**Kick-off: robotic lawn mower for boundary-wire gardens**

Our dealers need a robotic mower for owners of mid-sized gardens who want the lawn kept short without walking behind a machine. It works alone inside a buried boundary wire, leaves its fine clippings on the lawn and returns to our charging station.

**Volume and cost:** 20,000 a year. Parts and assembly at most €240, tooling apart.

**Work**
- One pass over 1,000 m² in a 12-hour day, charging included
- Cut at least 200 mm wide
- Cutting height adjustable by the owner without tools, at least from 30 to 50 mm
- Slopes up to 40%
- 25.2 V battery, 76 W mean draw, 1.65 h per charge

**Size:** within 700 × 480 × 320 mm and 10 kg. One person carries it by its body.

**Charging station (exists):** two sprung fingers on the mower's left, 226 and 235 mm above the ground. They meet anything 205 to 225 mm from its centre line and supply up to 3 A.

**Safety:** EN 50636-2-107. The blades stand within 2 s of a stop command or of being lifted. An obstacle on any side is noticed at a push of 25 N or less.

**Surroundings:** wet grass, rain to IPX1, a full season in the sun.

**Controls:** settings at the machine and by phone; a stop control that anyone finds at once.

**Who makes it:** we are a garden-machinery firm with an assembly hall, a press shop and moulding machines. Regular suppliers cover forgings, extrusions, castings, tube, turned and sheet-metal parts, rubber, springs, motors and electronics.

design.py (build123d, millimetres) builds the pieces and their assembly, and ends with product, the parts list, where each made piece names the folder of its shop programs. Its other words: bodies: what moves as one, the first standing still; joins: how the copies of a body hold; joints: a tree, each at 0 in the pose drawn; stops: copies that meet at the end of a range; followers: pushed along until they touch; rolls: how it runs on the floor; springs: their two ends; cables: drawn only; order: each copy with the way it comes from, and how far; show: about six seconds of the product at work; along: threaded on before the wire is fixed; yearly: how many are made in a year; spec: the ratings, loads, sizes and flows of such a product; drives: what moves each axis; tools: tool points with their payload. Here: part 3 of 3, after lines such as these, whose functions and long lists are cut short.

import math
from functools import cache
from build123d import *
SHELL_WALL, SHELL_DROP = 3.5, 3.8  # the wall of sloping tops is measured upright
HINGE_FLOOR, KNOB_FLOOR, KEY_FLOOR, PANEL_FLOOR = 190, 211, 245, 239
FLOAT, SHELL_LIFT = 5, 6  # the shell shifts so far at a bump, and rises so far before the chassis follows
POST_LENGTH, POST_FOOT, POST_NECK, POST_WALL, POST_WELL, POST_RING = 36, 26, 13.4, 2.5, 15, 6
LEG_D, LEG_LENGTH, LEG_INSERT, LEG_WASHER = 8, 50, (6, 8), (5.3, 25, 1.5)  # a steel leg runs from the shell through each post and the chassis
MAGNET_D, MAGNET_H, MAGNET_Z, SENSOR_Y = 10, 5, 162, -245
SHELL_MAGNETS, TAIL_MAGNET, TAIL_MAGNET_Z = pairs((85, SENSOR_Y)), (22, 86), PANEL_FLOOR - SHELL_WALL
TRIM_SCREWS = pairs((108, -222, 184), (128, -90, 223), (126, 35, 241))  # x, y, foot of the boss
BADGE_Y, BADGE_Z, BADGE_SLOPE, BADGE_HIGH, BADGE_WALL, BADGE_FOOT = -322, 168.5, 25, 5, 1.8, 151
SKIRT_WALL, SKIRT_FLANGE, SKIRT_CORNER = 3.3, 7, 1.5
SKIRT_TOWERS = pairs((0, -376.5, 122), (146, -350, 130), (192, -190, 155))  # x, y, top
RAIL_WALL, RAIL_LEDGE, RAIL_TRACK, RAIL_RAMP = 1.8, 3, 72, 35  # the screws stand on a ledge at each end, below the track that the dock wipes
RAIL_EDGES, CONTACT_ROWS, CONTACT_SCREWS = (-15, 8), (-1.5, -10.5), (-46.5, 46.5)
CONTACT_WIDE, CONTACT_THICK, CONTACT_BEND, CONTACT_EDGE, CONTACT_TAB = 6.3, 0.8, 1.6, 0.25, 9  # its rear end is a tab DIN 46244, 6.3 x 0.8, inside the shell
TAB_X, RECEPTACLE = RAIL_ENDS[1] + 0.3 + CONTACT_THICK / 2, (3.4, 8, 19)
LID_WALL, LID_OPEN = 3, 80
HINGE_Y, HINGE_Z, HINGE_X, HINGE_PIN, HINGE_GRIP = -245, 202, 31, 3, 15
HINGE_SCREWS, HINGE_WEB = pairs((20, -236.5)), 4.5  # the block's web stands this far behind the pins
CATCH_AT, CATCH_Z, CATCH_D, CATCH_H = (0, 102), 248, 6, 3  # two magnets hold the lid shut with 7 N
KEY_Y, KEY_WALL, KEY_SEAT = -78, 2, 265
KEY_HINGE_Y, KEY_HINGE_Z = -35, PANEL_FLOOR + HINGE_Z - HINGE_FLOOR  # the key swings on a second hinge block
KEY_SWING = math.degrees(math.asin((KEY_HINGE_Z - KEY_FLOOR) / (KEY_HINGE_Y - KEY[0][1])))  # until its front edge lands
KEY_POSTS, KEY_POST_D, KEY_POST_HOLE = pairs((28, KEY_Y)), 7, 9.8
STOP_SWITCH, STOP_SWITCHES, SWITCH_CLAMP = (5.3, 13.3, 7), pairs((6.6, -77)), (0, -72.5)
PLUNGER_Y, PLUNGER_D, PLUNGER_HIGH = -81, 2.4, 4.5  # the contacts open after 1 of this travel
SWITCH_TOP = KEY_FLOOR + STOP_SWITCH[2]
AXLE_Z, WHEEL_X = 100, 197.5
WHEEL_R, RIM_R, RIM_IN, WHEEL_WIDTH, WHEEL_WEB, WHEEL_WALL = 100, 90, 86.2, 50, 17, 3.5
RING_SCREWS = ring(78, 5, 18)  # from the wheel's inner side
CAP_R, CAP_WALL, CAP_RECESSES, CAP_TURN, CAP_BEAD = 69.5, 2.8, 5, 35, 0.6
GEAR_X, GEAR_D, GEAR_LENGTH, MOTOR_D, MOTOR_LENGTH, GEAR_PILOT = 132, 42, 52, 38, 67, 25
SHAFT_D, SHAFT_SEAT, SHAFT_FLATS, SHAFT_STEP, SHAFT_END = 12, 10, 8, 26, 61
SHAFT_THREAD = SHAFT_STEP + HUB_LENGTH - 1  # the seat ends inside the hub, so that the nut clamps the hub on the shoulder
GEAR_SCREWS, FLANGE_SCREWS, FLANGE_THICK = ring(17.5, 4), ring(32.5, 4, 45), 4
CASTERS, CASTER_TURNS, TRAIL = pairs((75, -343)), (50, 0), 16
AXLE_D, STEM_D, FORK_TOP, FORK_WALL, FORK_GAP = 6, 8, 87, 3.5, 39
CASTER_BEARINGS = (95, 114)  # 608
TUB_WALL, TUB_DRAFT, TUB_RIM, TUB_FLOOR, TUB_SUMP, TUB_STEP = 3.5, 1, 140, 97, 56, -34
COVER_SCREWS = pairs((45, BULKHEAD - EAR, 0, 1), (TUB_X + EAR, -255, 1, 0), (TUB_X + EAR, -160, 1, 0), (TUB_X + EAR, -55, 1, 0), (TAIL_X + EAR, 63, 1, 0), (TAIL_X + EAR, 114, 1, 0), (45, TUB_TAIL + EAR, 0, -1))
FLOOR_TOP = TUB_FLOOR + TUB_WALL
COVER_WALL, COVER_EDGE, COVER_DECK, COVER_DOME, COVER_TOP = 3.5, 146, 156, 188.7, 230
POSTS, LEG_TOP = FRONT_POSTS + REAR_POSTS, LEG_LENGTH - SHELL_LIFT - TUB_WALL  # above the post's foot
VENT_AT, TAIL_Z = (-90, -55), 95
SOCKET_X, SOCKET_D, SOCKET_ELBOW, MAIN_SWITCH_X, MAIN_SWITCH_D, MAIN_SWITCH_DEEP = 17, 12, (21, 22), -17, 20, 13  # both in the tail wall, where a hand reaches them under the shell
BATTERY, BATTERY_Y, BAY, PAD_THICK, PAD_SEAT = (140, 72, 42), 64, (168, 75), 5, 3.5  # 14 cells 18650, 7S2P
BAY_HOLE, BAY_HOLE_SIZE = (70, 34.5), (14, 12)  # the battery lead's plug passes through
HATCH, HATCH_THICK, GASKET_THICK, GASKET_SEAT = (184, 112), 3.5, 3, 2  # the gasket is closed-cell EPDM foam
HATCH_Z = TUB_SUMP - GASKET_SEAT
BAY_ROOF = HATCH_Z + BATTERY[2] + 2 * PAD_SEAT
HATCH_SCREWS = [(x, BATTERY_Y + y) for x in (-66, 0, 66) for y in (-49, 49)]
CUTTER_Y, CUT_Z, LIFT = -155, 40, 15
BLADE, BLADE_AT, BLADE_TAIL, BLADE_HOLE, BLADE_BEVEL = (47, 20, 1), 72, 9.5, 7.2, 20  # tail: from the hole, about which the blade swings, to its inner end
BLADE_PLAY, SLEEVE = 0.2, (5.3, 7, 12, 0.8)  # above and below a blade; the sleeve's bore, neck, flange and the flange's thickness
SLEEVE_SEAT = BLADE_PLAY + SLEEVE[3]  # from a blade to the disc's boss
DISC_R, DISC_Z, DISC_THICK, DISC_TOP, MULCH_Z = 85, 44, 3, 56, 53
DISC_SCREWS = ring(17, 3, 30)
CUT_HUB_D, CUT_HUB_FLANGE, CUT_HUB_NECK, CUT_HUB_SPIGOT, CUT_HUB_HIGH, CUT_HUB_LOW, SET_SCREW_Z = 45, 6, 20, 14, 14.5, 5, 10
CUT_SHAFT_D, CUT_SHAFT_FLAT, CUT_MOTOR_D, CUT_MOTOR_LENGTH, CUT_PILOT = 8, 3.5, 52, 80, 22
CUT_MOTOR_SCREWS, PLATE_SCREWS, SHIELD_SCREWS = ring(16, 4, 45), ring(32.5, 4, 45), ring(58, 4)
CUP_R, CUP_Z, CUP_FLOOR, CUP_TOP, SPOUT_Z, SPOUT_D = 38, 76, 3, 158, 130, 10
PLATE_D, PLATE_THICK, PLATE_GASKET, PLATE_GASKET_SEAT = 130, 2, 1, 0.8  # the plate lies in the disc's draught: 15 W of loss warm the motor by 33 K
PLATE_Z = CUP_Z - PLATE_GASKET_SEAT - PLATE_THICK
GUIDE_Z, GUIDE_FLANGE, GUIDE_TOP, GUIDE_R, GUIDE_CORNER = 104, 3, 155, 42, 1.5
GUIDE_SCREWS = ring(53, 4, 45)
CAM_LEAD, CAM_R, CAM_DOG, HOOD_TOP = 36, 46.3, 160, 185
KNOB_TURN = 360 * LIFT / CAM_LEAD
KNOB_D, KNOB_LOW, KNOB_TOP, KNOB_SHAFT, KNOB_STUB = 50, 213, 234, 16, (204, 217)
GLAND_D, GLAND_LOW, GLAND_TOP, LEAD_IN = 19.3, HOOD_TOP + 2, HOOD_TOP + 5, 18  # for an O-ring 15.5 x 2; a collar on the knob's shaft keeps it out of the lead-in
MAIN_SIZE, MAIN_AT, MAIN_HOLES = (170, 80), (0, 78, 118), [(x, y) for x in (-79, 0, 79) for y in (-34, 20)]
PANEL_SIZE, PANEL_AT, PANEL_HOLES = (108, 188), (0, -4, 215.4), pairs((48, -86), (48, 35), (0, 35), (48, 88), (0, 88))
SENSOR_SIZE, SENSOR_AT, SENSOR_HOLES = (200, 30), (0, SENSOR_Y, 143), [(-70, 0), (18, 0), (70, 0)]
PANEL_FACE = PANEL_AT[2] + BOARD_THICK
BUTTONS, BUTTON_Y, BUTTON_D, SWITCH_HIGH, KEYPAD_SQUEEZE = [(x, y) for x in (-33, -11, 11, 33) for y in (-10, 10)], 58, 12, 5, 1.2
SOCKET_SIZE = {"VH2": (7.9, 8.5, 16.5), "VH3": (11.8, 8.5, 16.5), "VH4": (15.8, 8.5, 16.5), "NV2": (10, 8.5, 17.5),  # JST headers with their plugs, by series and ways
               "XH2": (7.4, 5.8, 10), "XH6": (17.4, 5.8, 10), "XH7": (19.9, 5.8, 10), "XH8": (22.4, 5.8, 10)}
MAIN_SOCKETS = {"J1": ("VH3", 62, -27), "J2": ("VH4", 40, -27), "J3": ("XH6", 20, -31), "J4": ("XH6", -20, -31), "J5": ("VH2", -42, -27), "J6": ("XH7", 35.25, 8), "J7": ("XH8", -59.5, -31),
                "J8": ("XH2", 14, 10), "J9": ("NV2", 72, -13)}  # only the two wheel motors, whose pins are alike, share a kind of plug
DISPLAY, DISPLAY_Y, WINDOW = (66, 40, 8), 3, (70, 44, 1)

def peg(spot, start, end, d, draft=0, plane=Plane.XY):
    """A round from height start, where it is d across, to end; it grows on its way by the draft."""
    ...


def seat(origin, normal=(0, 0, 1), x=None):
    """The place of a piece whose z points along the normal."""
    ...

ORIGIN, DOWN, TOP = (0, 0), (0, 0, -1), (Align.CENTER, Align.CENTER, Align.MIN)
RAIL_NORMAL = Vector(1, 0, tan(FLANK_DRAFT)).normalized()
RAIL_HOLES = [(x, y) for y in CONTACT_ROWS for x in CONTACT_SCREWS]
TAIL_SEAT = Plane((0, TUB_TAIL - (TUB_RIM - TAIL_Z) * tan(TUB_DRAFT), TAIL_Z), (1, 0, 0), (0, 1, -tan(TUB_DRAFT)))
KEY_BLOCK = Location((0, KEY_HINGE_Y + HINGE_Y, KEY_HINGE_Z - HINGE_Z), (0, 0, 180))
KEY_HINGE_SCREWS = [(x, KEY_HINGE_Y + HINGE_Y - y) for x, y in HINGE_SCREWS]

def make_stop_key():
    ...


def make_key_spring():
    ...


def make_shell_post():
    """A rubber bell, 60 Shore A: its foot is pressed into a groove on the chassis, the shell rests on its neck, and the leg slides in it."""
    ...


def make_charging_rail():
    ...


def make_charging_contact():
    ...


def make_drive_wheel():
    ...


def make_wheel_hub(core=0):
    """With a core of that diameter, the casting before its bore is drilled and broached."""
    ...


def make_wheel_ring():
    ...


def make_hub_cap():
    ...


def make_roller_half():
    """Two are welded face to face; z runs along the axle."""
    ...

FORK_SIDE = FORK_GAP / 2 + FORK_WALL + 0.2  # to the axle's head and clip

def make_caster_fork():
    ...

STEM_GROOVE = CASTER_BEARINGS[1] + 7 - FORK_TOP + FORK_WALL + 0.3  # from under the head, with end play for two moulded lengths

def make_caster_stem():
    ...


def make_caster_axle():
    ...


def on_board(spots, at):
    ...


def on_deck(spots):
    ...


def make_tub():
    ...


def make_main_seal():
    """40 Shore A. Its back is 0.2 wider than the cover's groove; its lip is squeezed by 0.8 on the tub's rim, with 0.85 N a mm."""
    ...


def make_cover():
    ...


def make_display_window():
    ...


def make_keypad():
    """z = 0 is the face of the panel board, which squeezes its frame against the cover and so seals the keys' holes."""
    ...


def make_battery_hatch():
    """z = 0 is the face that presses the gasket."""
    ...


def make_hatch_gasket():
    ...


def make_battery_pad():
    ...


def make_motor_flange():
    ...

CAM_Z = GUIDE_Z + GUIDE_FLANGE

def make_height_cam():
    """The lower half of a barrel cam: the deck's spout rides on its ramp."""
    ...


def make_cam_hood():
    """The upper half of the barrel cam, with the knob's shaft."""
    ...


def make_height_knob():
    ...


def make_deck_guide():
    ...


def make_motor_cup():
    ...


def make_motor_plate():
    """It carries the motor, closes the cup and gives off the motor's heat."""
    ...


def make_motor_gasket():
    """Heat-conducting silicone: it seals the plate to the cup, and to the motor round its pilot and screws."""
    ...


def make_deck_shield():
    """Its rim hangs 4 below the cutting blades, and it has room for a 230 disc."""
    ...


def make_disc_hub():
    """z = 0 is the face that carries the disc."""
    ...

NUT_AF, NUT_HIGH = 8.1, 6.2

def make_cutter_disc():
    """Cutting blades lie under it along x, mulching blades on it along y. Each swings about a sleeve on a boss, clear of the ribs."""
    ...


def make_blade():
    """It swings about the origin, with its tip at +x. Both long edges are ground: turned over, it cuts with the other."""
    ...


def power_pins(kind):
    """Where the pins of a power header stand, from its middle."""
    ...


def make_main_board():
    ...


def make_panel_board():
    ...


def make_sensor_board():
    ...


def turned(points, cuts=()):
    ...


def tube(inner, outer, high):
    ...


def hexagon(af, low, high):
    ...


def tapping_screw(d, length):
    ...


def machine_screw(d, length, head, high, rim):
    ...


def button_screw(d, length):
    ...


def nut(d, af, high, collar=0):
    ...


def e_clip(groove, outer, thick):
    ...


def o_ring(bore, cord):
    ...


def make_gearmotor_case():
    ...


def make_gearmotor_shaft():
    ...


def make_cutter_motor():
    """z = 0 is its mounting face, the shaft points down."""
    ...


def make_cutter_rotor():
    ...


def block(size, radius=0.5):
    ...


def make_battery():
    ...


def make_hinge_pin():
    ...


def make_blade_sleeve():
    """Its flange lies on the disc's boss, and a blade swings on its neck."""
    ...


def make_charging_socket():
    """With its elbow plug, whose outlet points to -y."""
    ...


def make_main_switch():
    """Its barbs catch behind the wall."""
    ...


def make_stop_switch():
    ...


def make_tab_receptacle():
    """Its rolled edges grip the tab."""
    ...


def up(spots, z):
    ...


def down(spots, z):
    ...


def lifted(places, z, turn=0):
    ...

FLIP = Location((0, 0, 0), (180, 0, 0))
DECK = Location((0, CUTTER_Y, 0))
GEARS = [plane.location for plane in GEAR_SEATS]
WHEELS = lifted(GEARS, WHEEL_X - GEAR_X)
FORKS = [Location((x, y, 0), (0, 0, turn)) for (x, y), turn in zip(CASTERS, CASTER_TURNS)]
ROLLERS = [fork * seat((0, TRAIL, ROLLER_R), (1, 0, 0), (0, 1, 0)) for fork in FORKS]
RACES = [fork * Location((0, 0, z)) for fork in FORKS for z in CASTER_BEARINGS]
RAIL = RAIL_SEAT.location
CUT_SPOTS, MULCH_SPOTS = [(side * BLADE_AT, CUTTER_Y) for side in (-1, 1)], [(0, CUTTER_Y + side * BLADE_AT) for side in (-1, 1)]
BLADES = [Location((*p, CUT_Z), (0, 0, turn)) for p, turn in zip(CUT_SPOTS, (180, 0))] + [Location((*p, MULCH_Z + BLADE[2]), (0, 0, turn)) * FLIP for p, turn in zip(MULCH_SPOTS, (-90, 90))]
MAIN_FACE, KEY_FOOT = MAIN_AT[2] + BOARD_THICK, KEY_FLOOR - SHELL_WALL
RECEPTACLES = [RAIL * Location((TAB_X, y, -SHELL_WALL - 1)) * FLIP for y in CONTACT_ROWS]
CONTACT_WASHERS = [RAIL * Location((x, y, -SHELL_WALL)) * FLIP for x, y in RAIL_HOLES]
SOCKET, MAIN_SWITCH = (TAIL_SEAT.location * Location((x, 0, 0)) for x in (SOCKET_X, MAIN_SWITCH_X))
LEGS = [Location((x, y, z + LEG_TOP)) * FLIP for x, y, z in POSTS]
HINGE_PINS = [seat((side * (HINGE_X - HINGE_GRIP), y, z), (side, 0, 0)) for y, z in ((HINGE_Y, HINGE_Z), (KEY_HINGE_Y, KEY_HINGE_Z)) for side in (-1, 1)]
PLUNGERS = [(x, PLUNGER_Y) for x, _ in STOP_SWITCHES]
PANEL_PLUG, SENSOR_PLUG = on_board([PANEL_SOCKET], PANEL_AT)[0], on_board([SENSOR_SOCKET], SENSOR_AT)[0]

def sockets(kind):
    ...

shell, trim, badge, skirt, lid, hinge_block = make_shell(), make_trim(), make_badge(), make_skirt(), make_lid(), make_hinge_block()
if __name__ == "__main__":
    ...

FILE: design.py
    stop_key, key_spring, post, rail, contact = make_stop_key(), make_key_spring(), make_shell_post(), make_charging_rail(), make_charging_contact()
    wheel, wheel_hub, wheel_ring, hub_cap, flange = make_drive_wheel(), make_wheel_hub(), make_wheel_ring(), make_hub_cap(), make_motor_flange()
    roller_half, fork, stem, axle = make_roller_half(), make_caster_fork(), make_caster_stem(), make_caster_axle()
    tub, main_seal, cover, window, keypad = make_tub(), make_main_seal(), make_cover(), make_display_window(), make_keypad()
    hatch, gasket, pad = make_battery_hatch(), make_hatch_gasket(), make_battery_pad()
    guide, cam, hood, knob, cup = make_deck_guide(), make_height_cam(), make_cam_hood(), make_height_knob(), make_motor_cup()

    shield, disc_hub, disc, blade, blade_sleeve = make_deck_shield(), make_disc_hub(), make_cutter_disc(), make_blade(), make_blade_sleeve()
    motor_plate, motor_gasket = make_motor_plate(), make_motor_gasket()
    main_board, panel_board, sensor_board = make_main_board(), make_panel_board(), make_sensor_board()
    gear_case, gear_shaft, cutter_motor, cutter_rotor, battery = make_gearmotor_case(), make_gearmotor_shaft(), make_cutter_motor(), make_cutter_rotor(), make_battery()
    screw_s, screw_short, screw_m, screw_l = tapping_screw(2.9, 9.5), tapping_screw(3.5, 9.5), tapping_screw(3.5, 13), tapping_screw(4.2, 16)
    cap_screw, button_m3, button_m4, button_m5 = machine_screw(4, 10, 7, 4, 3.6), button_screw(3, 16), button_screw(4, 10), button_screw(5, 12)
    set_screw = turned([(0, -6), (1.9, -6), (2.5, -5.4), (2.5, 0), (0, 0)], [hexagon(2.5, -3, 0)])
    nut_m3, nut_m5, nut_m8, socket_nut = nut(3, 5.5, 2.4, 1.6), nut(5, 8, 4.7, 1.5), nut(8, 13, 6.8, 2.4), nut(12, 17, 5)
    sealing_washer, washer_m3 = tube(4.2, 7.9, 1), tube(3.2, 7, 0.5)
    washer_m4, washer_m8, clip_5, clip_7 = tube(4.3, 12, 1), tube(8.4, 24, 2), e_clip(5, 11, 0.7), e_clip(7, 14, 0.9)
    inner_608, outer_608, inner_6801, outer_6801, lip_seal = tube(8, 12.5, 7), tube(12.6, 22, 7), tube(12, 15, 5), tube(15.1, 21, 5), tube(12, 22, 5)
    spacer = tube(8.2, 11, CASTER_BEARINGS[1] - CASTER_BEARINGS[0] - 7)
    flange_ring, wiper_ring, knob_ring = o_ring(45, 2), o_ring(75, 3), o_ring(15.5, 2)
    magnet, catch_magnet, hinge_pin = peg(ORIGIN, 0, MAGNET_H, MAGNET_D), peg(ORIGIN, 0, CATCH_H, CATCH_D), make_hinge_pin()
    display, socket, vent, receptacle = block(DISPLAY), make_charging_socket(), peg(ORIGIN, 0, 0.4, 12), make_tab_receptacle()
    main_switch, stop_switch, plunger = make_main_switch(), make_stop_switch(), peg(ORIGIN, -2, PLUNGER_HIGH, PLUNGER_D)
    leg, leg_washer, leg_screw = tube(LEG_WASHER[0], LEG_D, LEG_LENGTH), tube(*LEG_WASHER), machine_screw(5, 60, 8.5, 5, 4.5)
    insert = turned([(2.5, 0), (LEG_INSERT[0] / 2, 0), (LEG_INSERT[0] / 2, -LEG_INSERT[1]), (2.5, -LEG_INSERT[1])])
    v_ring = turned([(3.5, 0), (6, 0), (6, 1.5), (4.9, 1.7), (6.2, 2.5), (6, 3), (3.5, 2)])  # its bore of 7 is stretched onto the shaft, and its lip runs on the motor's pilot
    plugs = {kind: block(size) for kind, size in SOCKET_SIZE.items()}
    assembly = Compound(children=[
        Location() * tub,  # Tub
        Location() * main_seal,  # Main seal
        Location() * cover,  # Cover
        *[place * screw_l for place in up(COVER_SCREWS, TUB_RIM + 3)],  # Cover screw
        *[place * flange for place in GEARS],  # Motor flange
        *[place * flange_ring for place in lifted(GEARS, 0.75)],  # Flange O-ring
        *[place * gear_case for place in GEARS],  # Gearmotor
        *[place * gear_shaft for place in GEARS],  # Gearmotor shaft
        *[place * outer_6801 for place in lifted(GEARS, 2)],  # Wheel bearing outer
        *[place * inner_6801 for place in lifted(GEARS, 2)],  # Wheel bearing inner
        *[place * lip_seal for place in lifted(GEARS, 9)],  # Shaft seal
        *[gear * place * sealing_washer for gear in GEARS for place in up(GEAR_SCREWS, FLANGE_THICK)],  # Sealing washer
        *[gear * place * cap_screw for gear in GEARS for place in up(GEAR_SCREWS, FLANGE_THICK + 1)],  # Gearbox screw
        *[gear * place * screw_l for gear in GEARS for place in up(FLANGE_SCREWS, FLANGE_THICK)],  # Flange screw
        *[place * wheel_hub for place in lifted(GEARS, SHAFT_STEP)],  # Wheel hub
        *[place * wheel for place in WHEELS],  # Drive wheel
        *[place * wheel_ring for place in WHEELS],  # Wheel ring
        *[hub * place * screw_s for hub in WHEELS for place in down(RING_SCREWS, -WHEEL_WEB - WHEEL_WALL)],  # Ring screw
        *[place * washer_m8 for place in lifted(WHEELS, -WHEEL_WEB)],  # Wheel washer
        *[place * nut_m8 for place in lifted(WHEELS, 2 - WHEEL_WEB)],  # Wheel nut
        *[place * hub_cap for place in lifted(WHEELS, 0, -CAP_TURN)],  # Hub cap
        *[place * outer_608 for place in RACES],  # Caster bearing outer
        *[place * inner_608 for place in RACES],  # Caster bearing inner
        *[place * spacer for place in lifted(FORKS, CASTER_BEARINGS[0] + 7)],  # Bearing spacer
        *[place * fork for place in FORKS],  # Caster fork
        *[place * stem for place in lifted(FORKS, FORK_TOP - FORK_WALL)],  # Caster stem
        *[place * clip_7 for place in lifted(FORKS, FORK_TOP - FORK_WALL + STEM_GROOVE)],  # Stem clip
        *[place * side * roller_half for place in ROLLERS for side in (Location(), FLIP)],  # Roller half
        *[place * axle for place in lifted(ROLLERS, -FORK_SIDE)],  # Caster axle
        *[place * clip_5 for place in lifted(ROLLERS, FORK_SIDE)],  # Axle clip
        DECK * Location((0, 0, (FLOOR_TOP + GUIDE_Z) / 2)) * wiper_ring,  # Wiper ring
        DECK * guide,  # Deck guide
        *[place * screw_m for place in up(on_deck(GUIDE_SCREWS), CAM_Z)],  # Guide screw
        DECK * cam,  # Height cam
        DECK * hood,  # Cam hood
        DECK * Location((0, 0, (GLAND_LOW + GLAND_TOP) / 2)) * knob_ring,  # Knob O-ring
        DECK * knob,  # Height knob
        DECK * Location((0, 0, KNOB_STUB[1] + 2.5)) * screw_m,  # Knob screw
        DECK * cup,  # Motor cup
        DECK * Location((0, 0, CUP_Z)) * cutter_motor,  # Cutter motor
        DECK * Location((0, 0, CUP_Z)) * cutter_rotor,  # Cutter rotor
        DECK * Location((0, 0, PLATE_Z)) * motor_plate,  # Motor plate
        DECK * Location((0, 0, PLATE_Z + PLATE_THICK)) * motor_gasket,  # Motor gasket
        *[place * button_m4 for place in down(on_deck(CUT_MOTOR_SCREWS), PLATE_Z)],  # Motor screw
        *[place * screw_m for place in down(on_deck(PLATE_SCREWS), PLATE_Z)],  # Plate screw
        DECK * Location((0, 0, DISC_TOP + CUT_HUB_HIGH)) * v_ring,  # V-ring
        DECK * shield,  # Deck shield
        *[place * screw_short for place in up(on_deck(SHIELD_SCREWS), PLATE_Z + PLATE_THICK)],  # Shield screw
        DECK * Location((0, 0, DISC_TOP)) * disc_hub,  # Disc hub
        seat((0, CUTTER_Y + CUT_SHAFT_FLAT + 6, DISC_TOP + SET_SCREW_Z), (0, 1, 0)) * set_screw,  # Set screw
        DECK * disc,  # Cutter disc
        *[place * button_m4 for place in down(on_deck(DISC_SCREWS), DISC_TOP - 3)],  # Disc screw
        *[place * blade for place in BLADES],  # Blade
        *[place * blade_sleeve for place in down(CUT_SPOTS, CUT_Z + BLADE[2] + SLEEVE_SEAT) + up(MULCH_SPOTS, MULCH_Z - SLEEVE_SEAT)],  # Blade sleeve
        *[place * button_m5 for place in down(CUT_SPOTS, CUT_Z - BLADE_PLAY) + up(MULCH_SPOTS, MULCH_Z + BLADE[2] + BLADE_PLAY)],  # Blade screw
        *[place * nut_m5 for place in up(CUT_SPOTS, DISC_Z + DISC_THICK - 2) + down(MULCH_SPOTS, DISC_Z + NUT_HIGH - 0.2)],  # Blade nut
        Location((0, BATTERY_Y, HATCH_Z + PAD_SEAT)) * battery,  # Battery
        *[Location((0, BATTERY_Y, z)) * pad for z in (HATCH_Z, BAY_ROOF - PAD_THICK)],  # Battery pad
        Location((0, BATTERY_Y, HATCH_Z)) * gasket,  # Hatch gasket
        Location((0, 0, HATCH_Z)) * hatch,  # Battery hatch
        *[place * screw_m for place in down(HATCH_SCREWS, HATCH_Z - HATCH_THICK)],  # Hatch screw
        Location(MAIN_AT) * main_board,  # Main board
        Location(PANEL_AT) * panel_board,  # Panel board
        Location(SENSOR_AT) * sensor_board,  # Sensor board
        *[place * screw_s for place in up(on_board(MAIN_HOLES, MAIN_AT), MAIN_FACE) + down(on_board(PANEL_HOLES, PANEL_AT), PANEL_AT[2]) + down(on_board(SENSOR_HOLES, SENSOR_AT), SENSOR_AT[2])],  # Board screw
        *[place * plugs["VH3"] for place in sockets("VH3")],  # Battery plug
        *[place * plugs["VH2"] for place in sockets("VH2")],  # Power plug
        *[place * plugs["VH4"] for place in sockets("VH4")],  # Charge plug
        *[place * plugs["NV2"] for place in sockets("NV2")],  # Switch plug
        *[place * plugs["XH6"] for place in sockets("XH6")],  # Signal plug
        *[place * plugs["XH7"] for place in sockets("XH7") + down([PANEL_PLUG], PANEL_AT[2])],  # Panel plug
        *[place * plugs["XH8"] for place in sockets("XH8") + down([SENSOR_PLUG], SENSOR_AT[2])],  # Sensor plug
        *[place * plugs["XH2"] for place in sockets("XH2")],  # Stop plug
        Location((0, DISPLAY_Y, PANEL_FACE)) * display,  # Display
        Location((0, DISPLAY_Y, COVER_TOP - WINDOW[2])) * window,  # Display window
        Location((0, BUTTON_Y, PANEL_FACE)) * keypad,  # Keypad
        SOCKET * socket,  # Charging socket
        SOCKET * Location((0, 0, -TUB_WALL - 5)) * socket_nut,  # Socket nut
        MAIN_SWITCH * main_switch,  # Main switch
        Location((*VENT_AT, COVER_DECK)) * vent,  # Vent membrane
        *[Location(p) * post for p in POSTS],  # Shell post
        *[place * insert for place in LEGS],  # Leg insert
        *[place * leg for place in LEGS],  # Shell leg
        *[place * leg_washer for place in lifted(LEGS, LEG_LENGTH)],  # Leg washer
        *[place * leg_screw for place in lifted(LEGS, LEG_LENGTH + LEG_WASHER[2])],  # Leg screw
        Location() * shell,  # Shell
        Location() * trim,  # Top trim
        Location() * badge,  # Badge
        *[seat((x, y, z - SHELL_WALL), DOWN) * screw_m for x, y, z in TRIM_SCREWS + [(0, BADGE_Y, BADGE_FOOT)]],  # Trim screw
        Location() * skirt,  # Skirt
        *[seat((x, y, z - SKIRT_WALL), DOWN) * screw_m for x, y, z in SKIRT_TOWERS],  # Skirt screw
        *[place * magnet for place in up(SHELL_MAGNETS, MAGNET_Z) + up([TAIL_MAGNET], TAIL_MAGNET_Z)],  # Sensor magnet
        Location() * stop_key,  # Stop key
        *[place * key_spring for place in up(KEY_POSTS, KEY_FLOOR)],  # Key spring
        *[place * washer_m4 for place in down(KEY_POSTS, KEY_FOOT)],  # Key washer
        *[place * screw_m for place in down(KEY_POSTS, KEY_FOOT - 1)],  # Key screw
        *[place * stop_switch for place in up(STOP_SWITCHES, KEY_FLOOR)],  # Stop switch
        *[place * plunger for place in up(PLUNGERS, SWITCH_TOP)],  # Stop plunger
        Location((*SWITCH_CLAMP, SWITCH_TOP)) * washer_m4,  # Switch washer
        Location((*SWITCH_CLAMP, SWITCH_TOP + 1)) * screw_short,  # Switch screw
        Location() * lid,  # Lid
        *[place * hinge_block for place in (Location(), KEY_BLOCK)],  # Hinge block
        *[place * hinge_pin for place in HINGE_PINS],  # Hinge pin
        *[place * screw_m for place in down(HINGE_SCREWS, HINGE_FLOOR - SHELL_WALL) + down(KEY_HINGE_SCREWS, PANEL_FLOOR - SHELL_WALL)],  # Hinge screw
        *[place * catch_magnet for place in down([CATCH_AT], CATCH_Z) + up([CATCH_AT], CATCH_Z)],  # Catch magnet
        RAIL * rail,  # Charging rail
        *[RAIL * Location((0, y, 0)) * contact for y in CONTACT_ROWS],  # Charging contact
        *[RAIL * place * button_m3 for place in up(RAIL_HOLES, RAIL_LEDGE + CONTACT_THICK)],  # Contact screw
        *[place * receptacle for place in RECEPTACLES],  # Tab receptacle
        *[place * washer_m3 for place in CONTACT_WASHERS],  # Contact washer
        *[place * nut_m3 for place in lifted(CONTACT_WASHERS, 0.5)],  # Contact nut
    ])


# ================================================================ the product
def made(name, material, finish, **more):
    return {name: {"folder": name.lower().replace(" ", "_"), "material": material, "finish": finish, **more}}


def tapped(d, pitch, start, end, male=False):
    return {"male": male, "d": d, "pitch": pitch, "from": list(start), "to": list(end)}


def some(name, first, last=None):
    return [f"{name}-{k}" for k in range(first, (last or first) + 1)]


def put(copies, way=None, travel=30):
    step = {"put": [copies] if isinstance(copies, str) else copies}
    return {**step, "from": [round(v, 4) for v in way], "travel": travel} if way else step


def hinge(name, on, moves, at, axis, **more):
    return {"name": name, "type": "hinge", "on": on, "moves": moves, "at": [round(v, 3) for v in at], "axis": [round(v, 5) for v in axis], **more}


def slide(*words, **more):
    return {**hinge(*words, **more), "type": "slide"}


def cable(d, colour, *points):
    return {"d": d, "finish": f"{colour} rubber", "through": [[body, [round(v, 2) for v in at], [round(v, 3) for v in way]] for body, at, way in points]}


def plug(ref, beside=0):
    kind, x, y = MAIN_SOCKETS[ref]
    return "chassis", (MAIN_AT[0] + x + beside, MAIN_AT[1] + y, MAIN_FACE + SOCKET_SIZE[kind][2]), DOWN


UP, BACK, AHEAD, LEFT, RIGHT = (0, 0, 1), (0, 1, 0), (0, -1, 0), (1, 0, 0), (-1, 0, 0)
SIDES = [(1, "right", RIGHT, LEFT), (2, "left", LEFT, RIGHT)]  # number, name, outward, inward
GREY, BLACK, RED, DARK = "#565b61 plastic", "#26282a plastic", "#e0302e plastic", "#3d4852 plastic"
GEARMOTOR = "brushed DC motor 24 V 20 W with Hall encoder and three-stage gearhead 42, 169:1, 2.5 N m"
SEALED_608 = "sealed ball bearing 608-2RS, 8 x 22 x 7"
CUTTER_MOTOR = "brushed DC motor 52 x 80, 24 V 70 W, 3400 rpm, two ball bearings, thermal cut-out"
MICROSWITCH = "sealed long-stroke microswitch 13.3 x 5.3 x 7, normally closed, IP67, with leads"
ALONG_AXLE = [tuple((place * Location(UP)).position - place.position) for place in ROLLERS]
RAIL_OUT, RAIL_IN = tuple(RAIL_NORMAL), tuple(-RAIL_NORMAL)
TAIL_OUT, TAIL_IN = tuple(TAIL_SEAT.z_dir), tuple(-TAIL_SEAT.z_dir)
MAIN_PLUGS = ["Battery plug-1", "Power plug-1", "Charge plug-1", "Switch plug-1", "Stop plug-1", "Panel plug-1", "Sensor plug-1", *some("Signal plug", 1, 2)]


def drive_steps(k, side, out, inward):
    """A tube backs the bearing's inner ring through the empty seal seat while the shaft is pressed in. The seal follows, over a fitting sleeve."""
    return [{"group": f"{side} drive", "steps": [
                put(f"Motor flange-{k}"), put([f"Wheel bearing outer-{k}", f"Wheel bearing inner-{k}"], inward), put(f"Flange O-ring-{k}", inward),
                put([f"Gearmotor-{k}", f"Gearmotor shaft-{k}"], inward, 70), put(some("Sealing washer", 4 * k - 3, 4 * k), out), put(some("Gearbox screw", 4 * k - 3, 4 * k), out), put(f"Shaft seal-{k}", out, 60)]},
            put(f"@{side} drive", out, 130), put(some("Flange screw", 4 * k - 3, 4 * k), out)]


def caster_steps(k, side, *_):
    axle = ALONG_AXLE[k - 1]
    return [put([f"Caster bearing outer-{2 * k - 1}", f"Caster bearing inner-{2 * k - 1}"], DOWN), put(f"Bearing spacer-{k}", UP), put([f"Caster bearing outer-{2 * k}", f"Caster bearing inner-{2 * k}"], UP),
            {"group": f"{side} roller", "steps": [put(f"Roller half-{2 * k}"), put(f"Roller half-{2 * k - 1}", axle)]},
            {"group": f"{side} caster", "steps": [put(f"Caster fork-{k}"), put(f"Caster stem-{k}", DOWN, 100), put(f"@{side} roller", DOWN, 60), put(f"Caster axle-{k}", [-v for v in axle], 60),
                                                   put(f"Axle clip-{k}", (axle[1], -axle[0], 0), 15)]},
            put(f"@{side} caster", DOWN, 60), put(f"Stem clip-{k}", (-axle[0], -axle[1], 0), 12)]


def wheel_steps(k, side, out, inward):
    return [{"group": f"{side} wheel", "steps": [put(f"Drive wheel-{k}"), put(f"Wheel ring-{k}", out), put(some("Ring screw", 5 * k - 4, 5 * k), inward)]},
            put(f"Wheel hub-{k}", out, 40), put(f"@{side} wheel", out, 70), put(f"Wheel washer-{k}", out), put(f"Wheel nut-{k}", out), put(f"Hub cap-{k}", out)]


def spot(place, x=0, y=0, z=0):
    return (place * Location((x, y, z))).position


def cutter_lead(k, colour):
    """From the brush cap down the can and out through the spout. The bare end is fed through the spout and soldered to its tab before the motor goes into the cup."""
    side, cap, can = 2 * k - 1, CUP_Z + CUT_MOTOR_LENGTH - 4, CUTTER_Y + CUT_MOTOR_D / 2 + 1.2
    return cable(2, colour, ("deck", (4 * side, CUTTER_Y + 12, cap), UP), ("deck", (3 * side, can - 7.6, cap + 7.6), BACK), ("deck", (2 * side, can, cap), DOWN), ("deck", (1.1 * side, can, SPOUT_Z + 8), DOWN),
                 ("deck", (1.1 * side, can + 8, SPOUT_Z), BACK), ("deck", (1.1 * side, CUTTER_Y + CAM_R + 4, SPOUT_Z), BACK),
                 ("chassis", (2 * side - 25, -45, 170), (-0.4, 1, 0.4)), ("chassis", (2 * side - 42, 25, 172), BACK), plug("J5", power_pins("VH2")[k]))


def to_tail_plug(k):
    """The last stretch of a lead from the shell. It has the slack to be plugged in under the tail when the shell is on."""
    across, along = (k % 2 - 0.5) * 2.6, (k // 2 - 0.5) * 2.6
    return [("shell", (74 + 3 * k, 112, 190), (-0.2, 1, -0.1)), ("chassis", (40 + 3 * k, 152 + along, 176 - 3 * k), (-1, 0, -0.6)), ("chassis", spot(SOCKET, across, -SOCKET_ELBOW[1], SOCKET_ELBOW[0] + along), DOWN)]


def from_tail_wall(start, x, *points):
    """A lead that rises behind the main board."""
    return [("chassis", start, AHEAD), ("chassis", (x, 109, 104), (x - start.X, 0, 8)), ("chassis", (x, 121, 121), UP), ("chassis", (x, 104, 143), AHEAD), *points]


def tail_leads(k, colour):
    """From a contact and from a stop switch to the plug, and from the socket and the main switch to the main board."""
    side, (x, y) = 2 * k - 1, STOP_SWITCHES[k]
    return [cable(2.2, colour, ("shell", spot(RECEPTACLES[k], z=RECEPTACLE[2]), RAIL_IN), ("shell", (150, 19, 226 - 4 * k), (-1, 0, -0.6)), ("shell", (96, 44, 204 - 3 * k), (-0.6, 1, -0.2)), *to_tail_plug(k + 2)),
            cable(2, "grey", ("shell", (x, y, KEY_FLOOR), DOWN), ("shell", (x + 9, -66 - 3 * k, 235), (1, 0.4, 0)), ("shell", (52, -64 - 3 * k, 232.8), LEFT), ("shell", (70 + 3 * k, -45, 218), (0.1, 1, -0.5)), *to_tail_plug(k)),
            cable(2.2, colour, *from_tail_wall(spot(SOCKET, 2.5 * side, -2, -9), SOCKET_X + 14 + 3 * side, ("chassis", (42 + 4 * k, 68, 150), AHEAD), plug("J2", power_pins("VH4")[-k]))),
            cable(1.2, "grey", *from_tail_wall(spot(SOCKET, 2.5 * side, 2, -9), SOCKET_X - 7 + 2 * side, plug("J8", 1.25 * side))),
            cable(2.5, "red", *from_tail_wall(spot(MAIN_SWITCH, 3 * side, 0, -MAIN_SWITCH_DEEP), MAIN_SWITCH_X - 14 + 3 * side, ("chassis", (20, 76 - 3 * k, 160), LEFT), ("chassis", (52, 72 - 3 * k, 148), LEFT), plug("J9", power_pins("NV2")[k])))]


product = {
    "name": "Robotic lawn mower",
    "yearly": 20000,
    "pieces": {
        **made("Shell", "ASA", GREY), **made("Top trim", "ASA", "#f0f3f3 plastic"), **made("Skirt", "ASA", "#d5dbe0 plastic"), **made("Badge", "ASA", RED),
        **made("Lid", "PC", "#8c1c2a plastic"), **made("Hinge block", "acetal (POM)", BLACK), **made("Stop key", "ASA", RED),
        **made("Key spring", "stainless steel 304", "stainless steel"), **made("Shell post", "rubber EPDM", "black rubber"),
        **made("Charging rail", "ASA", GREY), **made("Charging contact", "phosphor bronze", "nickel"),
        **made("Drive wheel", "ABS", "#34383a plastic"), **made("Wheel hub", "aluminium A380", "aluminium"), **made("Wheel ring", "ASA", RED), **made("Hub cap", "ASA", DARK), **made("Motor flange", "PA6-GF30", BLACK),
        **made("Roller half", "PA6", BLACK), **made("Caster fork", "PA6-GF30", BLACK), **made("Caster stem", "stainless steel 304", "stainless steel"), **made("Caster axle", "stainless steel 304", "stainless steel"),
        **made("Tub", "ABS", BLACK), **made("Cover", "ABS", BLACK), **made("Main seal", "rubber EPDM", "#c8ccd0 rubber"), **made("Display window", "PC", "clear"), **made("Keypad", "silicone", "#a9adb0 rubber"),
        **made("Battery hatch", "ABS", BLACK), **made("Hatch gasket", "foam", "black foam"), **made("Battery pad", "foam", "black foam"),
        **made("Deck guide", "PA6-GF30", BLACK), **made("Height cam", "acetal (POM)", "#e8e6df plastic"), **made("Cam hood", "acetal (POM)", "#e8e6df plastic"), **made("Height knob", "ABS", RED),
        **made("Motor cup", "PA6-GF30", BLACK), **made("Deck shield", "PP", BLACK), **made("Cutter disc", "PA6-GF30", "#45484a plastic"), **made("Blade", "stainless steel 420", "stainless steel"),
        **made("Disc hub", "aluminium 6061-T6", "aluminium", threads=[tapped(4, 0.7, (*p, 0), (*p, CUT_HUB_FLANGE)) for p in DISC_SCREWS] + [tapped(5, 0.8, (0, CUT_HUB_NECK / 2, SET_SCREW_Z), (0, CUT_SHAFT_D / 2, SET_SCREW_Z))]),
        **made("Motor plate", "aluminium 5052-H32", "aluminium"), **made("Motor gasket", "silicone", "#8b9096 rubber"),
        **made("Main board", "FR4", "green plastic"), **made("Panel board", "FR4", "green plastic"), **made("Sensor board", "FR4", "green plastic"),
        "Gearmotor": {"bought": GEARMOTOR, "material": "steel", "finish": "zinc steel", "grams": 530, "threads": [tapped(4, 0.7, (*p, 0), (*p, -8)) for p in GEAR_SCREWS]},
        "Gearmotor shaft": {"bought": GEARMOTOR, "material": "steel", "finish": "steel", "grams": 70, "threads": [tapped(8, 1.25, (0, 0, SHAFT_END), (0, 0, SHAFT_THREAD), True)]},
        "Cutter motor": {"bought": CUTTER_MOTOR, "material": "steel", "finish": "zinc steel", "grams": 430, "threads": [tapped(4, 0.7, (*p, 0), (*p, 8)) for p in CUT_MOTOR_SCREWS]},
        "Cutter rotor": {"bought": CUTTER_MOTOR, "material": "steel", "finish": "steel", "grams": 230},
        "Battery": {"bought": "lithium-ion battery pack 25.2 V 5 Ah, 7S2P 18650, with protection board, fuse and thermistor", "material": "plastic", "finish": "#2b5fa8 plastic", "grams": 790},
        "Display": {"bought": "graphic LCD module 128 x 64, 3.3 V, with backlight", "material": "glass", "finish": "#8fa58f plastic", "grams": 25},
        "Battery plug": {"bought": "JST VH 3-way header with keyed plug, 10 A", "material": "PA6", "finish": "white plastic", "grams": 2},
        "Power plug": {"bought": "JST VH 2-way header with keyed plug, 10 A", "material": "PA6", "finish": "white plastic", "grams": 1.5},
        "Charge plug": {"bought": "JST VH 4-way header with keyed plug, 10 A", "material": "PA6", "finish": "white plastic", "grams": 2.5},
        "Switch plug": {"bought": "JST NV 2-way header with keyed plug, 10 A", "material": "PA6", "finish": "white plastic", "grams": 1.7},
        "Signal plug": {"bought": "JST XH 6-way header with keyed plug, 3 A", "material": "PA6", "finish": "white plastic", "grams": 1.5},
        "Panel plug": {"bought": "JST XH 7-way header with keyed plug, 3 A", "material": "PA6", "finish": "white plastic", "grams": 1.7},
        "Sensor plug": {"bought": "JST XH 8-way header with keyed plug, 3 A", "material": "PA6", "finish": "white plastic", "grams": 1.9},
        "Stop plug": {"bought": "JST XH 2-way header with keyed plug, 3 A", "material": "PA6", "finish": "white plastic", "grams": 0.6},
        "Tab receptacle": {"bought": "insulated spring clip receptacle DIN 46245 for a tab 6.3 x 0.8, 1 mm2, tinned", "material": "brass C260", "finish": "red plastic", "grams": 1},
        "Main switch": {"bought": "sealed round rocker switch 20, snap-in, IP65, 30 V DC 10 A, with leads", "material": "PA6", "finish": "black plastic", "grams": 8},
        "Stop switch": {"bought": MICROSWITCH, "material": "PBT-GF30", "finish": "black plastic", "grams": 1.5}, "Stop plunger": {"bought": MICROSWITCH, "material": "acetal (POM)", "finish": "white plastic", "grams": 0.05},
        "Shell leg": {"bought": "spacer sleeve 5.3 x 8 x 50", "material": "stainless steel 304", "finish": "stainless steel", "grams": 11},
        "Leg washer": {"bought": "mudguard washer 5.3 x 25 x 1.5", "material": "stainless steel 304", "finish": "stainless steel", "grams": 5.5}, "Leg insert": {"bought": "INSERT M5x8"},
        "V-ring": {"bought": "V-ring seal V-8A, NBR", "material": "rubber NBR", "finish": "black rubber", "grams": 0.2},
        "Charging socket": {"bought": "sealed 4-pole panel socket M12 x 1.5 with keyed elbow plug, IP67, 4 A", "material": "PA6", "finish": "black plastic", "grams": 16, "threads": [tapped(12, 1.5, (0, 0, 0), (0, 0, -9), True)]},
        "Socket nut": {"bought": "lock nut M12 x 1.5", "material": "PA6", "finish": "grey plastic", "grams": 1, "threads": [tapped(12, 1.5, (0, 0, 0), (0, 0, 5))]},
        "Vent membrane": {"bought": "self-adhesive vent membrane 12", "material": "plastic", "finish": "white plastic", "grams": 0.1},
        "Wheel bearing outer": {"bought": "BEARING 6801"}, "Wheel bearing inner": {"bought": "BEARING 6801"},
        "Caster bearing outer": {"bought": SEALED_608, "material": "bearing steel 100Cr6", "finish": "steel", "grams": 8}, "Caster bearing inner": {"bought": SEALED_608, "material": "bearing steel 100Cr6", "finish": "steel", "grams": 4},
        "Bearing spacer": {"bought": "spacer sleeve 8.2 x 11 x 12", "material": "steel", "finish": "zinc steel", "grams": 4},
        "Blade sleeve": {"bought": "flanged spacer sleeve 5.3 x 7 x 2.2, flange 12 x 0.8", "material": "stainless steel 304", "finish": "stainless steel", "grams": 0.8},
        "Shaft seal": {"bought": "radial shaft seal 12 x 22 x 5, NBR", "material": "rubber NBR", "finish": "black rubber", "grams": 3},
        "Flange O-ring": {"bought": "ORING 45x2"}, "Wiper ring": {"bought": "ORING 75x3"}, "Knob O-ring": {"bought": "ORING 15.5x2"},
        "Sensor magnet": {"bought": "MAGNET 10x5"}, "Catch magnet": {"bought": "MAGNET 6x3"},
        "Hinge pin": {"bought": "grooved pin ISO 8741, 3 x 20", "material": "stainless steel 304", "finish": "stainless steel", "grams": 1.1},
        "Stem clip": {"bought": "DIN6799 7", "finish": "stainless steel"}, "Axle clip": {"bought": "DIN6799 5", "finish": "stainless steel"},
        "Wheel washer": {"bought": "large washer DIN 9021, 8.4 x 24 x 2", "material": "stainless steel 304", "finish": "stainless steel", "grams": 6},
        "Sealing washer": {"bought": "sealing washer DIN 7603 A, 4 x 8 x 1, polyamide", "material": "PA6", "finish": "white plastic", "grams": 0.04},
        **{name: {"bought": "large washer DIN 9021, 4.3 x 12 x 1", "material": "stainless steel 304", "finish": "stainless steel", "grams": 0.8} for name in ("Key washer", "Switch washer")},
        # Gearbox, motor, disc, leg and set screws carry a thread-locking patch
        **{name: {"bought": size, "finish": "stainless steel"} for size, names in {
            "TAPPING 2.9x9.5": ["Ring screw", "Board screw"], "TAPPING 4.2x16": ["Cover screw", "Flange screw"],
            "TAPPING 3.5x13": ["Guide screw", "Knob screw", "Plate screw", "Hatch screw", "Trim screw", "Skirt screw", "Key screw", "Hinge screw"], "TAPPING 3.5x9.5": ["Shield screw", "Switch screw"], "ISO4762 M5x60": ["Leg screw"],
            "ISO4762 M4x10": ["Gearbox screw"], "ISO7380 M4x10": ["Motor screw", "Disc screw"], "ISO7380 M5x12": ["Blade screw"], "ISO7380 M3x16": ["Contact screw"], "ISO4026 M5x6": ["Set screw"],
            "ISO7040 M8": ["Wheel nut"], "ISO7040 M5": ["Blade nut"], "ISO10511 M3": ["Contact nut"], "ISO7089 M3": ["Contact washer"]}.items() for name in names},
    },
    "bodies": {
        "chassis": ["Tub-1"],
        **{f"{side} wheel": [f"{name}-{k}" for name in ("Gearmotor shaft", "Wheel bearing inner", "Wheel hub", "Drive wheel", "Wheel ring", "Wheel washer", "Wheel nut", "Hub cap")] + some("Ring screw", 5 * k - 4, 5 * k)
           for k, side, *_ in SIDES},
        **{f"{side} fork": [f"{name}-{k}" for name in ("Caster fork", "Bearing spacer", "Caster stem", "Stem clip", "Caster axle", "Axle clip")] + some("Caster bearing inner", 2 * k - 1, 2 * k) for k, side, *_ in SIDES},
        **{f"{side} roller": some("Roller half", 2 * k - 1, 2 * k) for k, side, *_ in SIDES},
        "knob": ["Height cam-1", "Cam hood-1", "Height knob-1", "Knob screw-1"],
        "deck": ["Motor cup-1", "Cutter motor-1", "Motor plate-1", "Motor gasket-1", "Deck shield-1", *some("Motor screw", 1, 4), *some("Plate screw", 1, 4), *some("Shield screw", 1, 4)],
        "cutter": ["Cutter rotor-1", "V-ring-1", "Disc hub-1", "Set screw-1", "Cutter disc-1", *some("Disc screw", 1, 3), *some("Blade sleeve", 1, 4), *some("Blade screw", 1, 4), *some("Blade nut", 1, 4)],
        **{f"blade {k}": [f"Blade-{k}"] for k in range(1, 5)},
        "shell": ["Shell-1", "Top trim-1", "Badge-1", "Skirt-1", "Charging rail-1", "Catch magnet-1", "Switch washer-1", "Switch screw-1", *some("Trim screw", 1, 7), *some("Skirt screw", 1, 5), *some("Sensor magnet", 1, 3),
                  *(copy for name in ("Key spring", "Hinge block", "Stop switch", "Charging contact", "Tab receptacle") for copy in some(name, 1, 2)),
                  *(copy for name in ("Hinge pin", "Hinge screw", "Contact screw", "Contact washer", "Contact nut", "Leg insert", "Shell leg", "Leg washer", "Leg screw") for copy in some(name, 1, 4))],
        "lid": ["Lid-1", "Catch magnet-2"],
        "key": ["Stop key-1", *some("Key washer", 1, 2), *some("Key screw", 1, 2)],
        **{f"{side} plunger": [f"Stop plunger-{k}"] for k, side, *_ in SIDES},
    },

    "joins": [  # the roller halves are welded ultrasonically; "glue" on pads, gasket, window and membrane is their adhesive backing
        *([f"{name}-{k}", f"{other}-{k}", how] for k in (1, 2) for name, other, how in (
            ("Wheel bearing outer", "Motor flange", "press"), ("Shaft seal", "Motor flange", "press"), ("Wheel bearing inner", "Gearmotor shaft", "press"),
            ("Hub cap", "Wheel ring", "snap"), ("Stem clip", "Caster stem", "snap"), ("Axle clip", "Caster axle", "snap"), ("Tab receptacle", "Charging contact", "clamp"))),
        *([f"Roller half-{k}", f"Roller half-{k + 1}", "weld"] for k in (1, 3)),
        *([name, "Tub-1", "press"] for name in some("Caster bearing outer", 1, 4)),
        *([name, "Tub-1", "press"] for name in some("Shell post", 1, 2)), *([name, "Cover-1", "press"] for name in ["Main seal-1", *some("Shell post", 3, 4)]),
        *([name, "Shell-1", "glue"] for name in ["Catch magnet-1", *some("Sensor magnet", 1, 3)]), ["Catch magnet-2", "Lid-1", "glue"],
        *([name, "Shell-1", "press"] for name in some("Leg insert", 1, 4)), ["Main switch-1", "Tub-1", "snap"], ["V-ring-1", "Cutter rotor-1", "press"],
        *([f"Hinge pin-{k}", f"Hinge block-{(k + 1) // 2}", "press"] for k in range(1, 5)),
        *([name, "Main board-1", "solder"] for name in MAIN_PLUGS),
        ["Panel plug-2", "Panel board-1", "solder"], ["Sensor plug-2", "Sensor board-1", "solder"], ["Display-1", "Panel board-1", "solder"],
        ["Display window-1", "Cover-1", "glue"], ["Vent membrane-1", "Cover-1", "glue"], ["Battery pad-1", "Battery hatch-1", "glue"], ["Battery pad-2", "Tub-1", "glue"], ["Hatch gasket-1", "Battery hatch-1", "glue"],
    ],
    "joints": [
        *(hinge(f"{side} wheel", "chassis", f"{side} wheel", WHEELS[k - 1].position, LEFT) for k, side, *_ in SIDES),
        *(hinge(f"{side} swivel", "chassis", f"{side} fork", (*CASTERS[k - 1], CASTER_BEARINGS[0]), UP) for k, side, *_ in SIDES),
        *(hinge(f"{side} roller", f"{side} fork", f"{side} roller", ROLLERS[k - 1].position, ALONG_AXLE[k - 1]) for k, side, *_ in SIDES),
        hinge("height knob", "chassis", "knob", (0, CUTTER_Y, HOOD_TOP), UP, range=[-KNOB_TURN, KNOB_TURN], holds_by=["Knob O-ring-1", "Cam hood-1"]),
        slide("cutting height", "chassis", "deck", (0, CUTTER_Y, SPOUT_Z), UP, range=[-LIFT, LIFT]),
        hinge("cutter", "deck", "cutter", (0, CUTTER_Y, DISC_TOP), UP),
        *(hinge(f"blade {k}", "cutter", f"blade {k}", place.position, UP) for k, place in enumerate(BLADES, 1)),  # the spin holds them out
        slide("bump", "chassis", "shell", (0, CUTTER_Y, COVER_DECK), BACK, range=[-FLOAT, FLOAT]),  # the shell floats as far to each side, and lifts 6 until the washers on its legs meet the chassis
        hinge("lid", "shell", "lid", (0, HINGE_Y, HINGE_Z), LEFT, range=[0, LID_OPEN], holds_by="hand"),  # shut it is held by its magnets, open it leans past centre on its stop
        hinge("stop key", "shell", "key", (0, KEY_HINGE_Y, KEY_HINGE_Z), LEFT, range=[0, KEY_SWING]),
        *(slide(f"{side} stop switch", "shell", f"{side} plunger", (*PLUNGERS[k - 1], SWITCH_TOP), UP, range=[-PLUNGER_HIGH, 0]) for k, side, *_ in SIDES),
    ],
    "followers": [{"joint": "cutting height", "between": ["Motor cup-1", "Height cam-1"], "toward": -1},  # the hood's ramp pushes the deck down; ramps, guide and rings are greased
                  *({"joint": f"{side} stop switch", "between": [f"Stop plunger-{k}", "Stop key-1"], "toward": 1} for k, side, *_ in SIDES)],
    "stops": [
        {"joint": "height knob", "at": KNOB_TURN, "between": ["Height cam-1", "Motor cup-1"]}, {"joint": "height knob", "at": -KNOB_TURN, "between": ["Height cam-1", "Motor cup-1"]},
        {"joint": "bump", "at": FLOAT, "between": ["Shell-1", "Cover-1"]}, {"joint": "bump", "at": -FLOAT, "between": ["Shell-1", "Cover-1"]},
        {"joint": "lid", "at": 0, "between": ["Lid-1", "Shell-1"]}, {"joint": "lid", "at": LID_OPEN, "between": ["Lid-1", "Shell-1"]},
        {"joint": "stop key", "at": KEY_SWING, "between": ["Stop key-1", "Shell-1"]}, {"joint": "stop key", "at": 0, "between": ["Key washer-1", "Shell-1"]},
    ],
    "springs": [
        *({"copy": f"Key spring-{k}", "from": ["shell", [*p, KEY_FLOOR]], "to": ["key", [*p, KEY_SEAT]]} for k, p in enumerate(KEY_POSTS, 1)),
        # The posts carry the shell and centre it by bending, with 42 N at its stop
        *({"copy": f"Shell post-{k}", "from": ["chassis", [x, y, z]], "to": ["shell", [x, y, z + POST_LENGTH]]} for k, (x, y, z) in enumerate(POSTS, 1)),
    ],
    "drives": [
        *({"joint": f"{side} wheel", "by": [f"Gearmotor-{k}", f"Gearmotor shaft-{k}"], "rated": 2.5, "peak": 6, "speed": 154} for k, side, *_ in SIDES),
        {"joint": "cutter", "by": ["Cutter motor-1", "Cutter rotor-1"], "rated": 0.19, "peak": 0.33, "speed": 20400},
    ],
    "tools": [{"on": "Cutter disc-1", "at": [0, CUTTER_Y, CUT_Z], "payload_kg": 0}],
    "rolls": {"along": list(AHEAD), "wheels": [["right wheel", "Drive wheel-1"], ["left wheel", "Drive wheel-2"], ["right roller", "Roller half-1", "Roller half-2"], ["left roller", "Roller half-3", "Roller half-4"]]},
    # Rails: BATT 25.2 V (29.4 V full), 8.5 A at most, from the battery by J1, a 10 A fuse and the main switch on J9. Switched off, the mower draws nothing.
    #        VM 25.2 V, 8.1 A at most, from BATT through a MOSFET that conducts only while the stop line is high. 5 V 0.5 A from a step-down converter; 3.3 V from regulators.
    # Charge: 3 A from the two contacts, by the sealed socket and J2, through a diode, a shunt and a MOSFET. The controller reads the dock's volts, at which it stops creeping in, and the current;
    #        it closes the MOSFET only with the pack between 0 and 45 C, and opens it when the pack is full.
    # Wheel motors: a DRV8871 each, limited where a blocked wheel gives 2.4 N m, below 1.25 A, by J3 (left) and J4 (right); the same six cores bring 5 V, ground and both Hall encoder channels.
    # Cutter motor: a DRV8245, limited to 5.6 A, by J5; at its rated torque the motor takes 3.3 A and the bridge loses 1 W. There is no mechanical brake and no fan.
    # Stop key: it opens two switches on the shell, 1 mm into its travel of 4. They lie in series in a loop through the sealed socket and J8. An open loop, a broken lead or a reset of the controller
    #        clears a latch, and the stop line falls. That cuts VM, and two relays drop and short all three motors: the disc stands in 1.2 s. The latch is set again after an entry on the keypad.
    # Bump and lift: three 3-axis Hall sensors give the place of the shell's magnets, two at the nose by J7 and one at the tail by J6. A shift of 2.5 from where the shell rests at that tilt is a bump, and tells its direction.
    #        Lifted at nose, tail or side, the shell raises a magnet by 3 or more before a wheel leaves the ground; a rise of 2, or a silent sensor, clears the latch.
    # J6 also carries 5 V and the serial line to keys, display and radio, J7 the signals of the two wire coils. Both leads have a loop that lets the cover be held 200 above the tub.
    # Plugs: each pin-out has a series or a number of ways of its own. The charging lead takes the outer two pins of J2, which no other plug spans.
    # Tilt and frost sensors and the buzzer: on the main board.
    "cables": [
        cable(4, "red", ("chassis", (*BAY_HOLE, HATCH_Z + PAD_SEAT + 20), UP), ("chassis", (*BAY_HOLE, 122), UP), ("chassis", (84, 52, 142), (0.4, 1, 0.1)),
              ("chassis", (74, 84, 146), RIGHT), ("chassis", (61, 66, 149), AHEAD), plug("J1")),  # with a loop that lets the pack out of its bay
        *(cable(4, "black", ("chassis", (x, 0, AXLE_Z + MOTOR_D / 2 - 1), UP), ("chassis", (x, 23, 156), BACK), plug(ref)) for ref, x in (("J3", 20), ("J4", -20))),
        cutter_lead(0, "red"), cutter_lead(1, "black"),
        cable(4, "grey", ("chassis", (*PANEL_PLUG, PANEL_AT[2] - SOCKET_SIZE["XH7"][2]), DOWN), ("chassis", (28, -66, 186), (-0.4, -1, 0)), ("chassis", (0, -84, 188), RIGHT), ("chassis", (-32, -50, 194), BACK),
              ("chassis", (-30, 45, 196), BACK), ("chassis", (0, 72, 190), LEFT), ("chassis", (30, 84, 160), (0.2, 0.1, -1)), plug("J6")),
        cable(4, "grey", ("chassis", (*SENSOR_PLUG, SENSOR_AT[2] - SOCKET_SIZE["XH8"][2]), DOWN), ("chassis", (-60, -225, 117), (-1, 0.7, 0)), ("chassis", (-105, -150, 117), BACK), ("chassis", (-100, -70, 117), (0.2, 1, 0)),
              ("chassis", (-72, -42, 117), LEFT), ("chassis", (-48, -68, 119), AHEAD), ("chassis", (-74, -94, 123), RIGHT), ("chassis", (-100, -58, 129), BACK), ("chassis", (-68, 28, 147), (0.3, 1, 0)), plug("J7")),
        *tail_leads(0, "red"), *tail_leads(1, "black"),
    ],
    "order": [
        put("Tub-1"),
        *(step for side in SIDES for step in drive_steps(*side) + caster_steps(*side)),
        put("Wiper ring-1", UP), put("Deck guide-1", UP, 60), put(some("Guide screw", 1, 4), UP), put("Height cam-1", UP, 60),
        put("Motor cup-1", UP, 115), put("Cam hood-1", UP, 60),
        {"group": "cutter drive", "steps": [put("Motor plate-1"), put("Motor gasket-1", UP), put(["Cutter motor-1", "Cutter rotor-1"], UP, 40), put(some("Motor screw", 1, 4), DOWN), put("V-ring-1", DOWN),
                                            put("Disc hub-1", DOWN), put("Set screw-1", BACK, 15), put("Deck shield-1", DOWN, 40), put(some("Shield screw", 1, 4), UP)]},
        put("@cutter drive", DOWN, 110), put(some("Plate screw", 1, 4), DOWN),
        put("Charging socket-1", TAIL_OUT), put("Socket nut-1", TAIL_IN, 8), put("Main switch-1", TAIL_OUT),
        {"group": "main board", "steps": [put("Main board-1"), put(MAIN_PLUGS, UP)]},
        put("@main board", UP), put(some("Board screw", 1, 6), UP), put(some("Shell post", 1, 2), UP),
        {"group": "panel", "steps": [put("Panel board-1"), put("Display-1", UP), put("Panel plug-2", DOWN)]},
        {"group": "sensors", "steps": [put("Sensor board-1"), put("Sensor plug-2", DOWN)]},
        {"group": "cover", "steps": [put("Cover-1"), put("Display window-1", UP), put("Vent membrane-1", UP), put("Keypad-1", DOWN, 110), put("@panel", DOWN, 100),
                                     put("@sensors", DOWN), put(some("Board screw", 7, 17), DOWN), put("Knob O-ring-1", DOWN, 60), put("Main seal-1", DOWN), put(some("Shell post", 3, 4), UP)]},
        put("@cover", UP, 100), put(some("Cover screw", 1, 14), UP), put("Height knob-1", UP), put("Knob screw-1", UP, 40),
        {"group": "disc", "steps": [put("Cutter disc-1"), put(some("Blade nut", 1, 2), UP), put(some("Blade nut", 3, 4), DOWN), put(some("Blade sleeve", 1, 2), DOWN), put(some("Blade sleeve", 3, 4), UP),
                                    put(some("Blade", 1, 2), DOWN), put(some("Blade", 3, 4), UP),
                                    put(some("Blade screw", 1, 2), DOWN), put(some("Blade screw", 3, 4), UP)]},
        put("@disc", DOWN), put(some("Disc screw", 1, 3), DOWN),
        put("Battery pad-2", DOWN, 60), put("Battery-1", DOWN, 60),
        {"group": "hatch", "steps": [put("Battery hatch-1"), put(["Battery pad-1", "Hatch gasket-1"], UP)]}, put("@hatch", DOWN), put(some("Hatch screw", 1, 6), DOWN),
        *(step for side in SIDES for step in wheel_steps(*side)),
        {"group": "lid", "steps": [put("Lid-1"), put("Catch magnet-2", DOWN), put("Hinge block-1", DOWN), put("Hinge pin-1", RIGHT, 40), put("Hinge pin-2", LEFT, 40)]},
        {"group": "key", "steps": [put("Stop key-1"), put("Hinge block-2", DOWN), put("Hinge pin-3", RIGHT, 40), put("Hinge pin-4", LEFT, 40)]},
        {"group": "shell", "steps": [
            put("Shell-1"), put(some("Leg insert", 1, 4), DOWN), put(some("Sensor magnet", 1, 3), DOWN), put("Catch magnet-1", UP), put("Top trim-1", UP, 60), put("Badge-1", UP), put(some("Trim screw", 1, 7), DOWN),
            *(put([f"Stop switch-{k}", f"Stop plunger-{k}"], UP) for k in (1, 2)), put("Switch washer-1", UP), put("Switch screw-1", UP),
            put(some("Key spring", 1, 2), UP), put("@key", UP, 40), put(some("Hinge screw", 3, 4), DOWN), put(some("Key washer", 1, 2), DOWN), put(some("Key screw", 1, 2), DOWN), put("@lid", UP, 90), put(some("Hinge screw", 1, 2), DOWN),
            put("Charging rail-1", RAIL_OUT), put(some("Charging contact", 1, 2), RAIL_OUT), put(some("Contact screw", 1, 4), RAIL_OUT), put(some("Contact washer", 1, 4), RAIL_IN, 12),
            put(some("Contact nut", 1, 4), RAIL_IN, 12), put(some("Tab receptacle", 1, 2), RAIL_IN, 10),
            put("Skirt-1", DOWN, 100), put(some("Skirt screw", 1, 5), DOWN, 100)]},
        put("@shell", UP, 220), put(some("Shell leg", 1, 4), DOWN, 60), put(some("Leg washer", 1, 4), DOWN), put(some("Leg screw", 1, 4), DOWN, 70),
    ],
    "show": [
        {"move": {"lid": 75, "right swivel": -CASTER_TURNS[0]}, "seconds": 0.9}, {"move": {"height knob": 120}, "seconds": 0.9}, {"move": {"lid": 0}, "seconds": 0.7},
        {"move": {"roll": 450, "cutter": 2880}, "seconds": 2, "steady": True}, {"move": {"bump": FLOAT, "cutter": 3240}, "seconds": 0.3},
        {"move": {"bump": 0, "roll": 300, "cutter": 4320}, "seconds": 0.9}, {"move": {"stop key": KEY_SWING, "cutter": 4500}, "seconds": 0.3}, {"move": {"stop key": 0}, "seconds": 0.2},
    ],
    "spec": {"size": [430, 630, 270], "grams": 8900, "volts": 25.2, "watts": 76, "ip": 1, "run_hours": 1.65,
             "work": [{"drive": "height knob", "by": "hand", "out": "cutting height", "travel": 2 * LIFT}]},
}
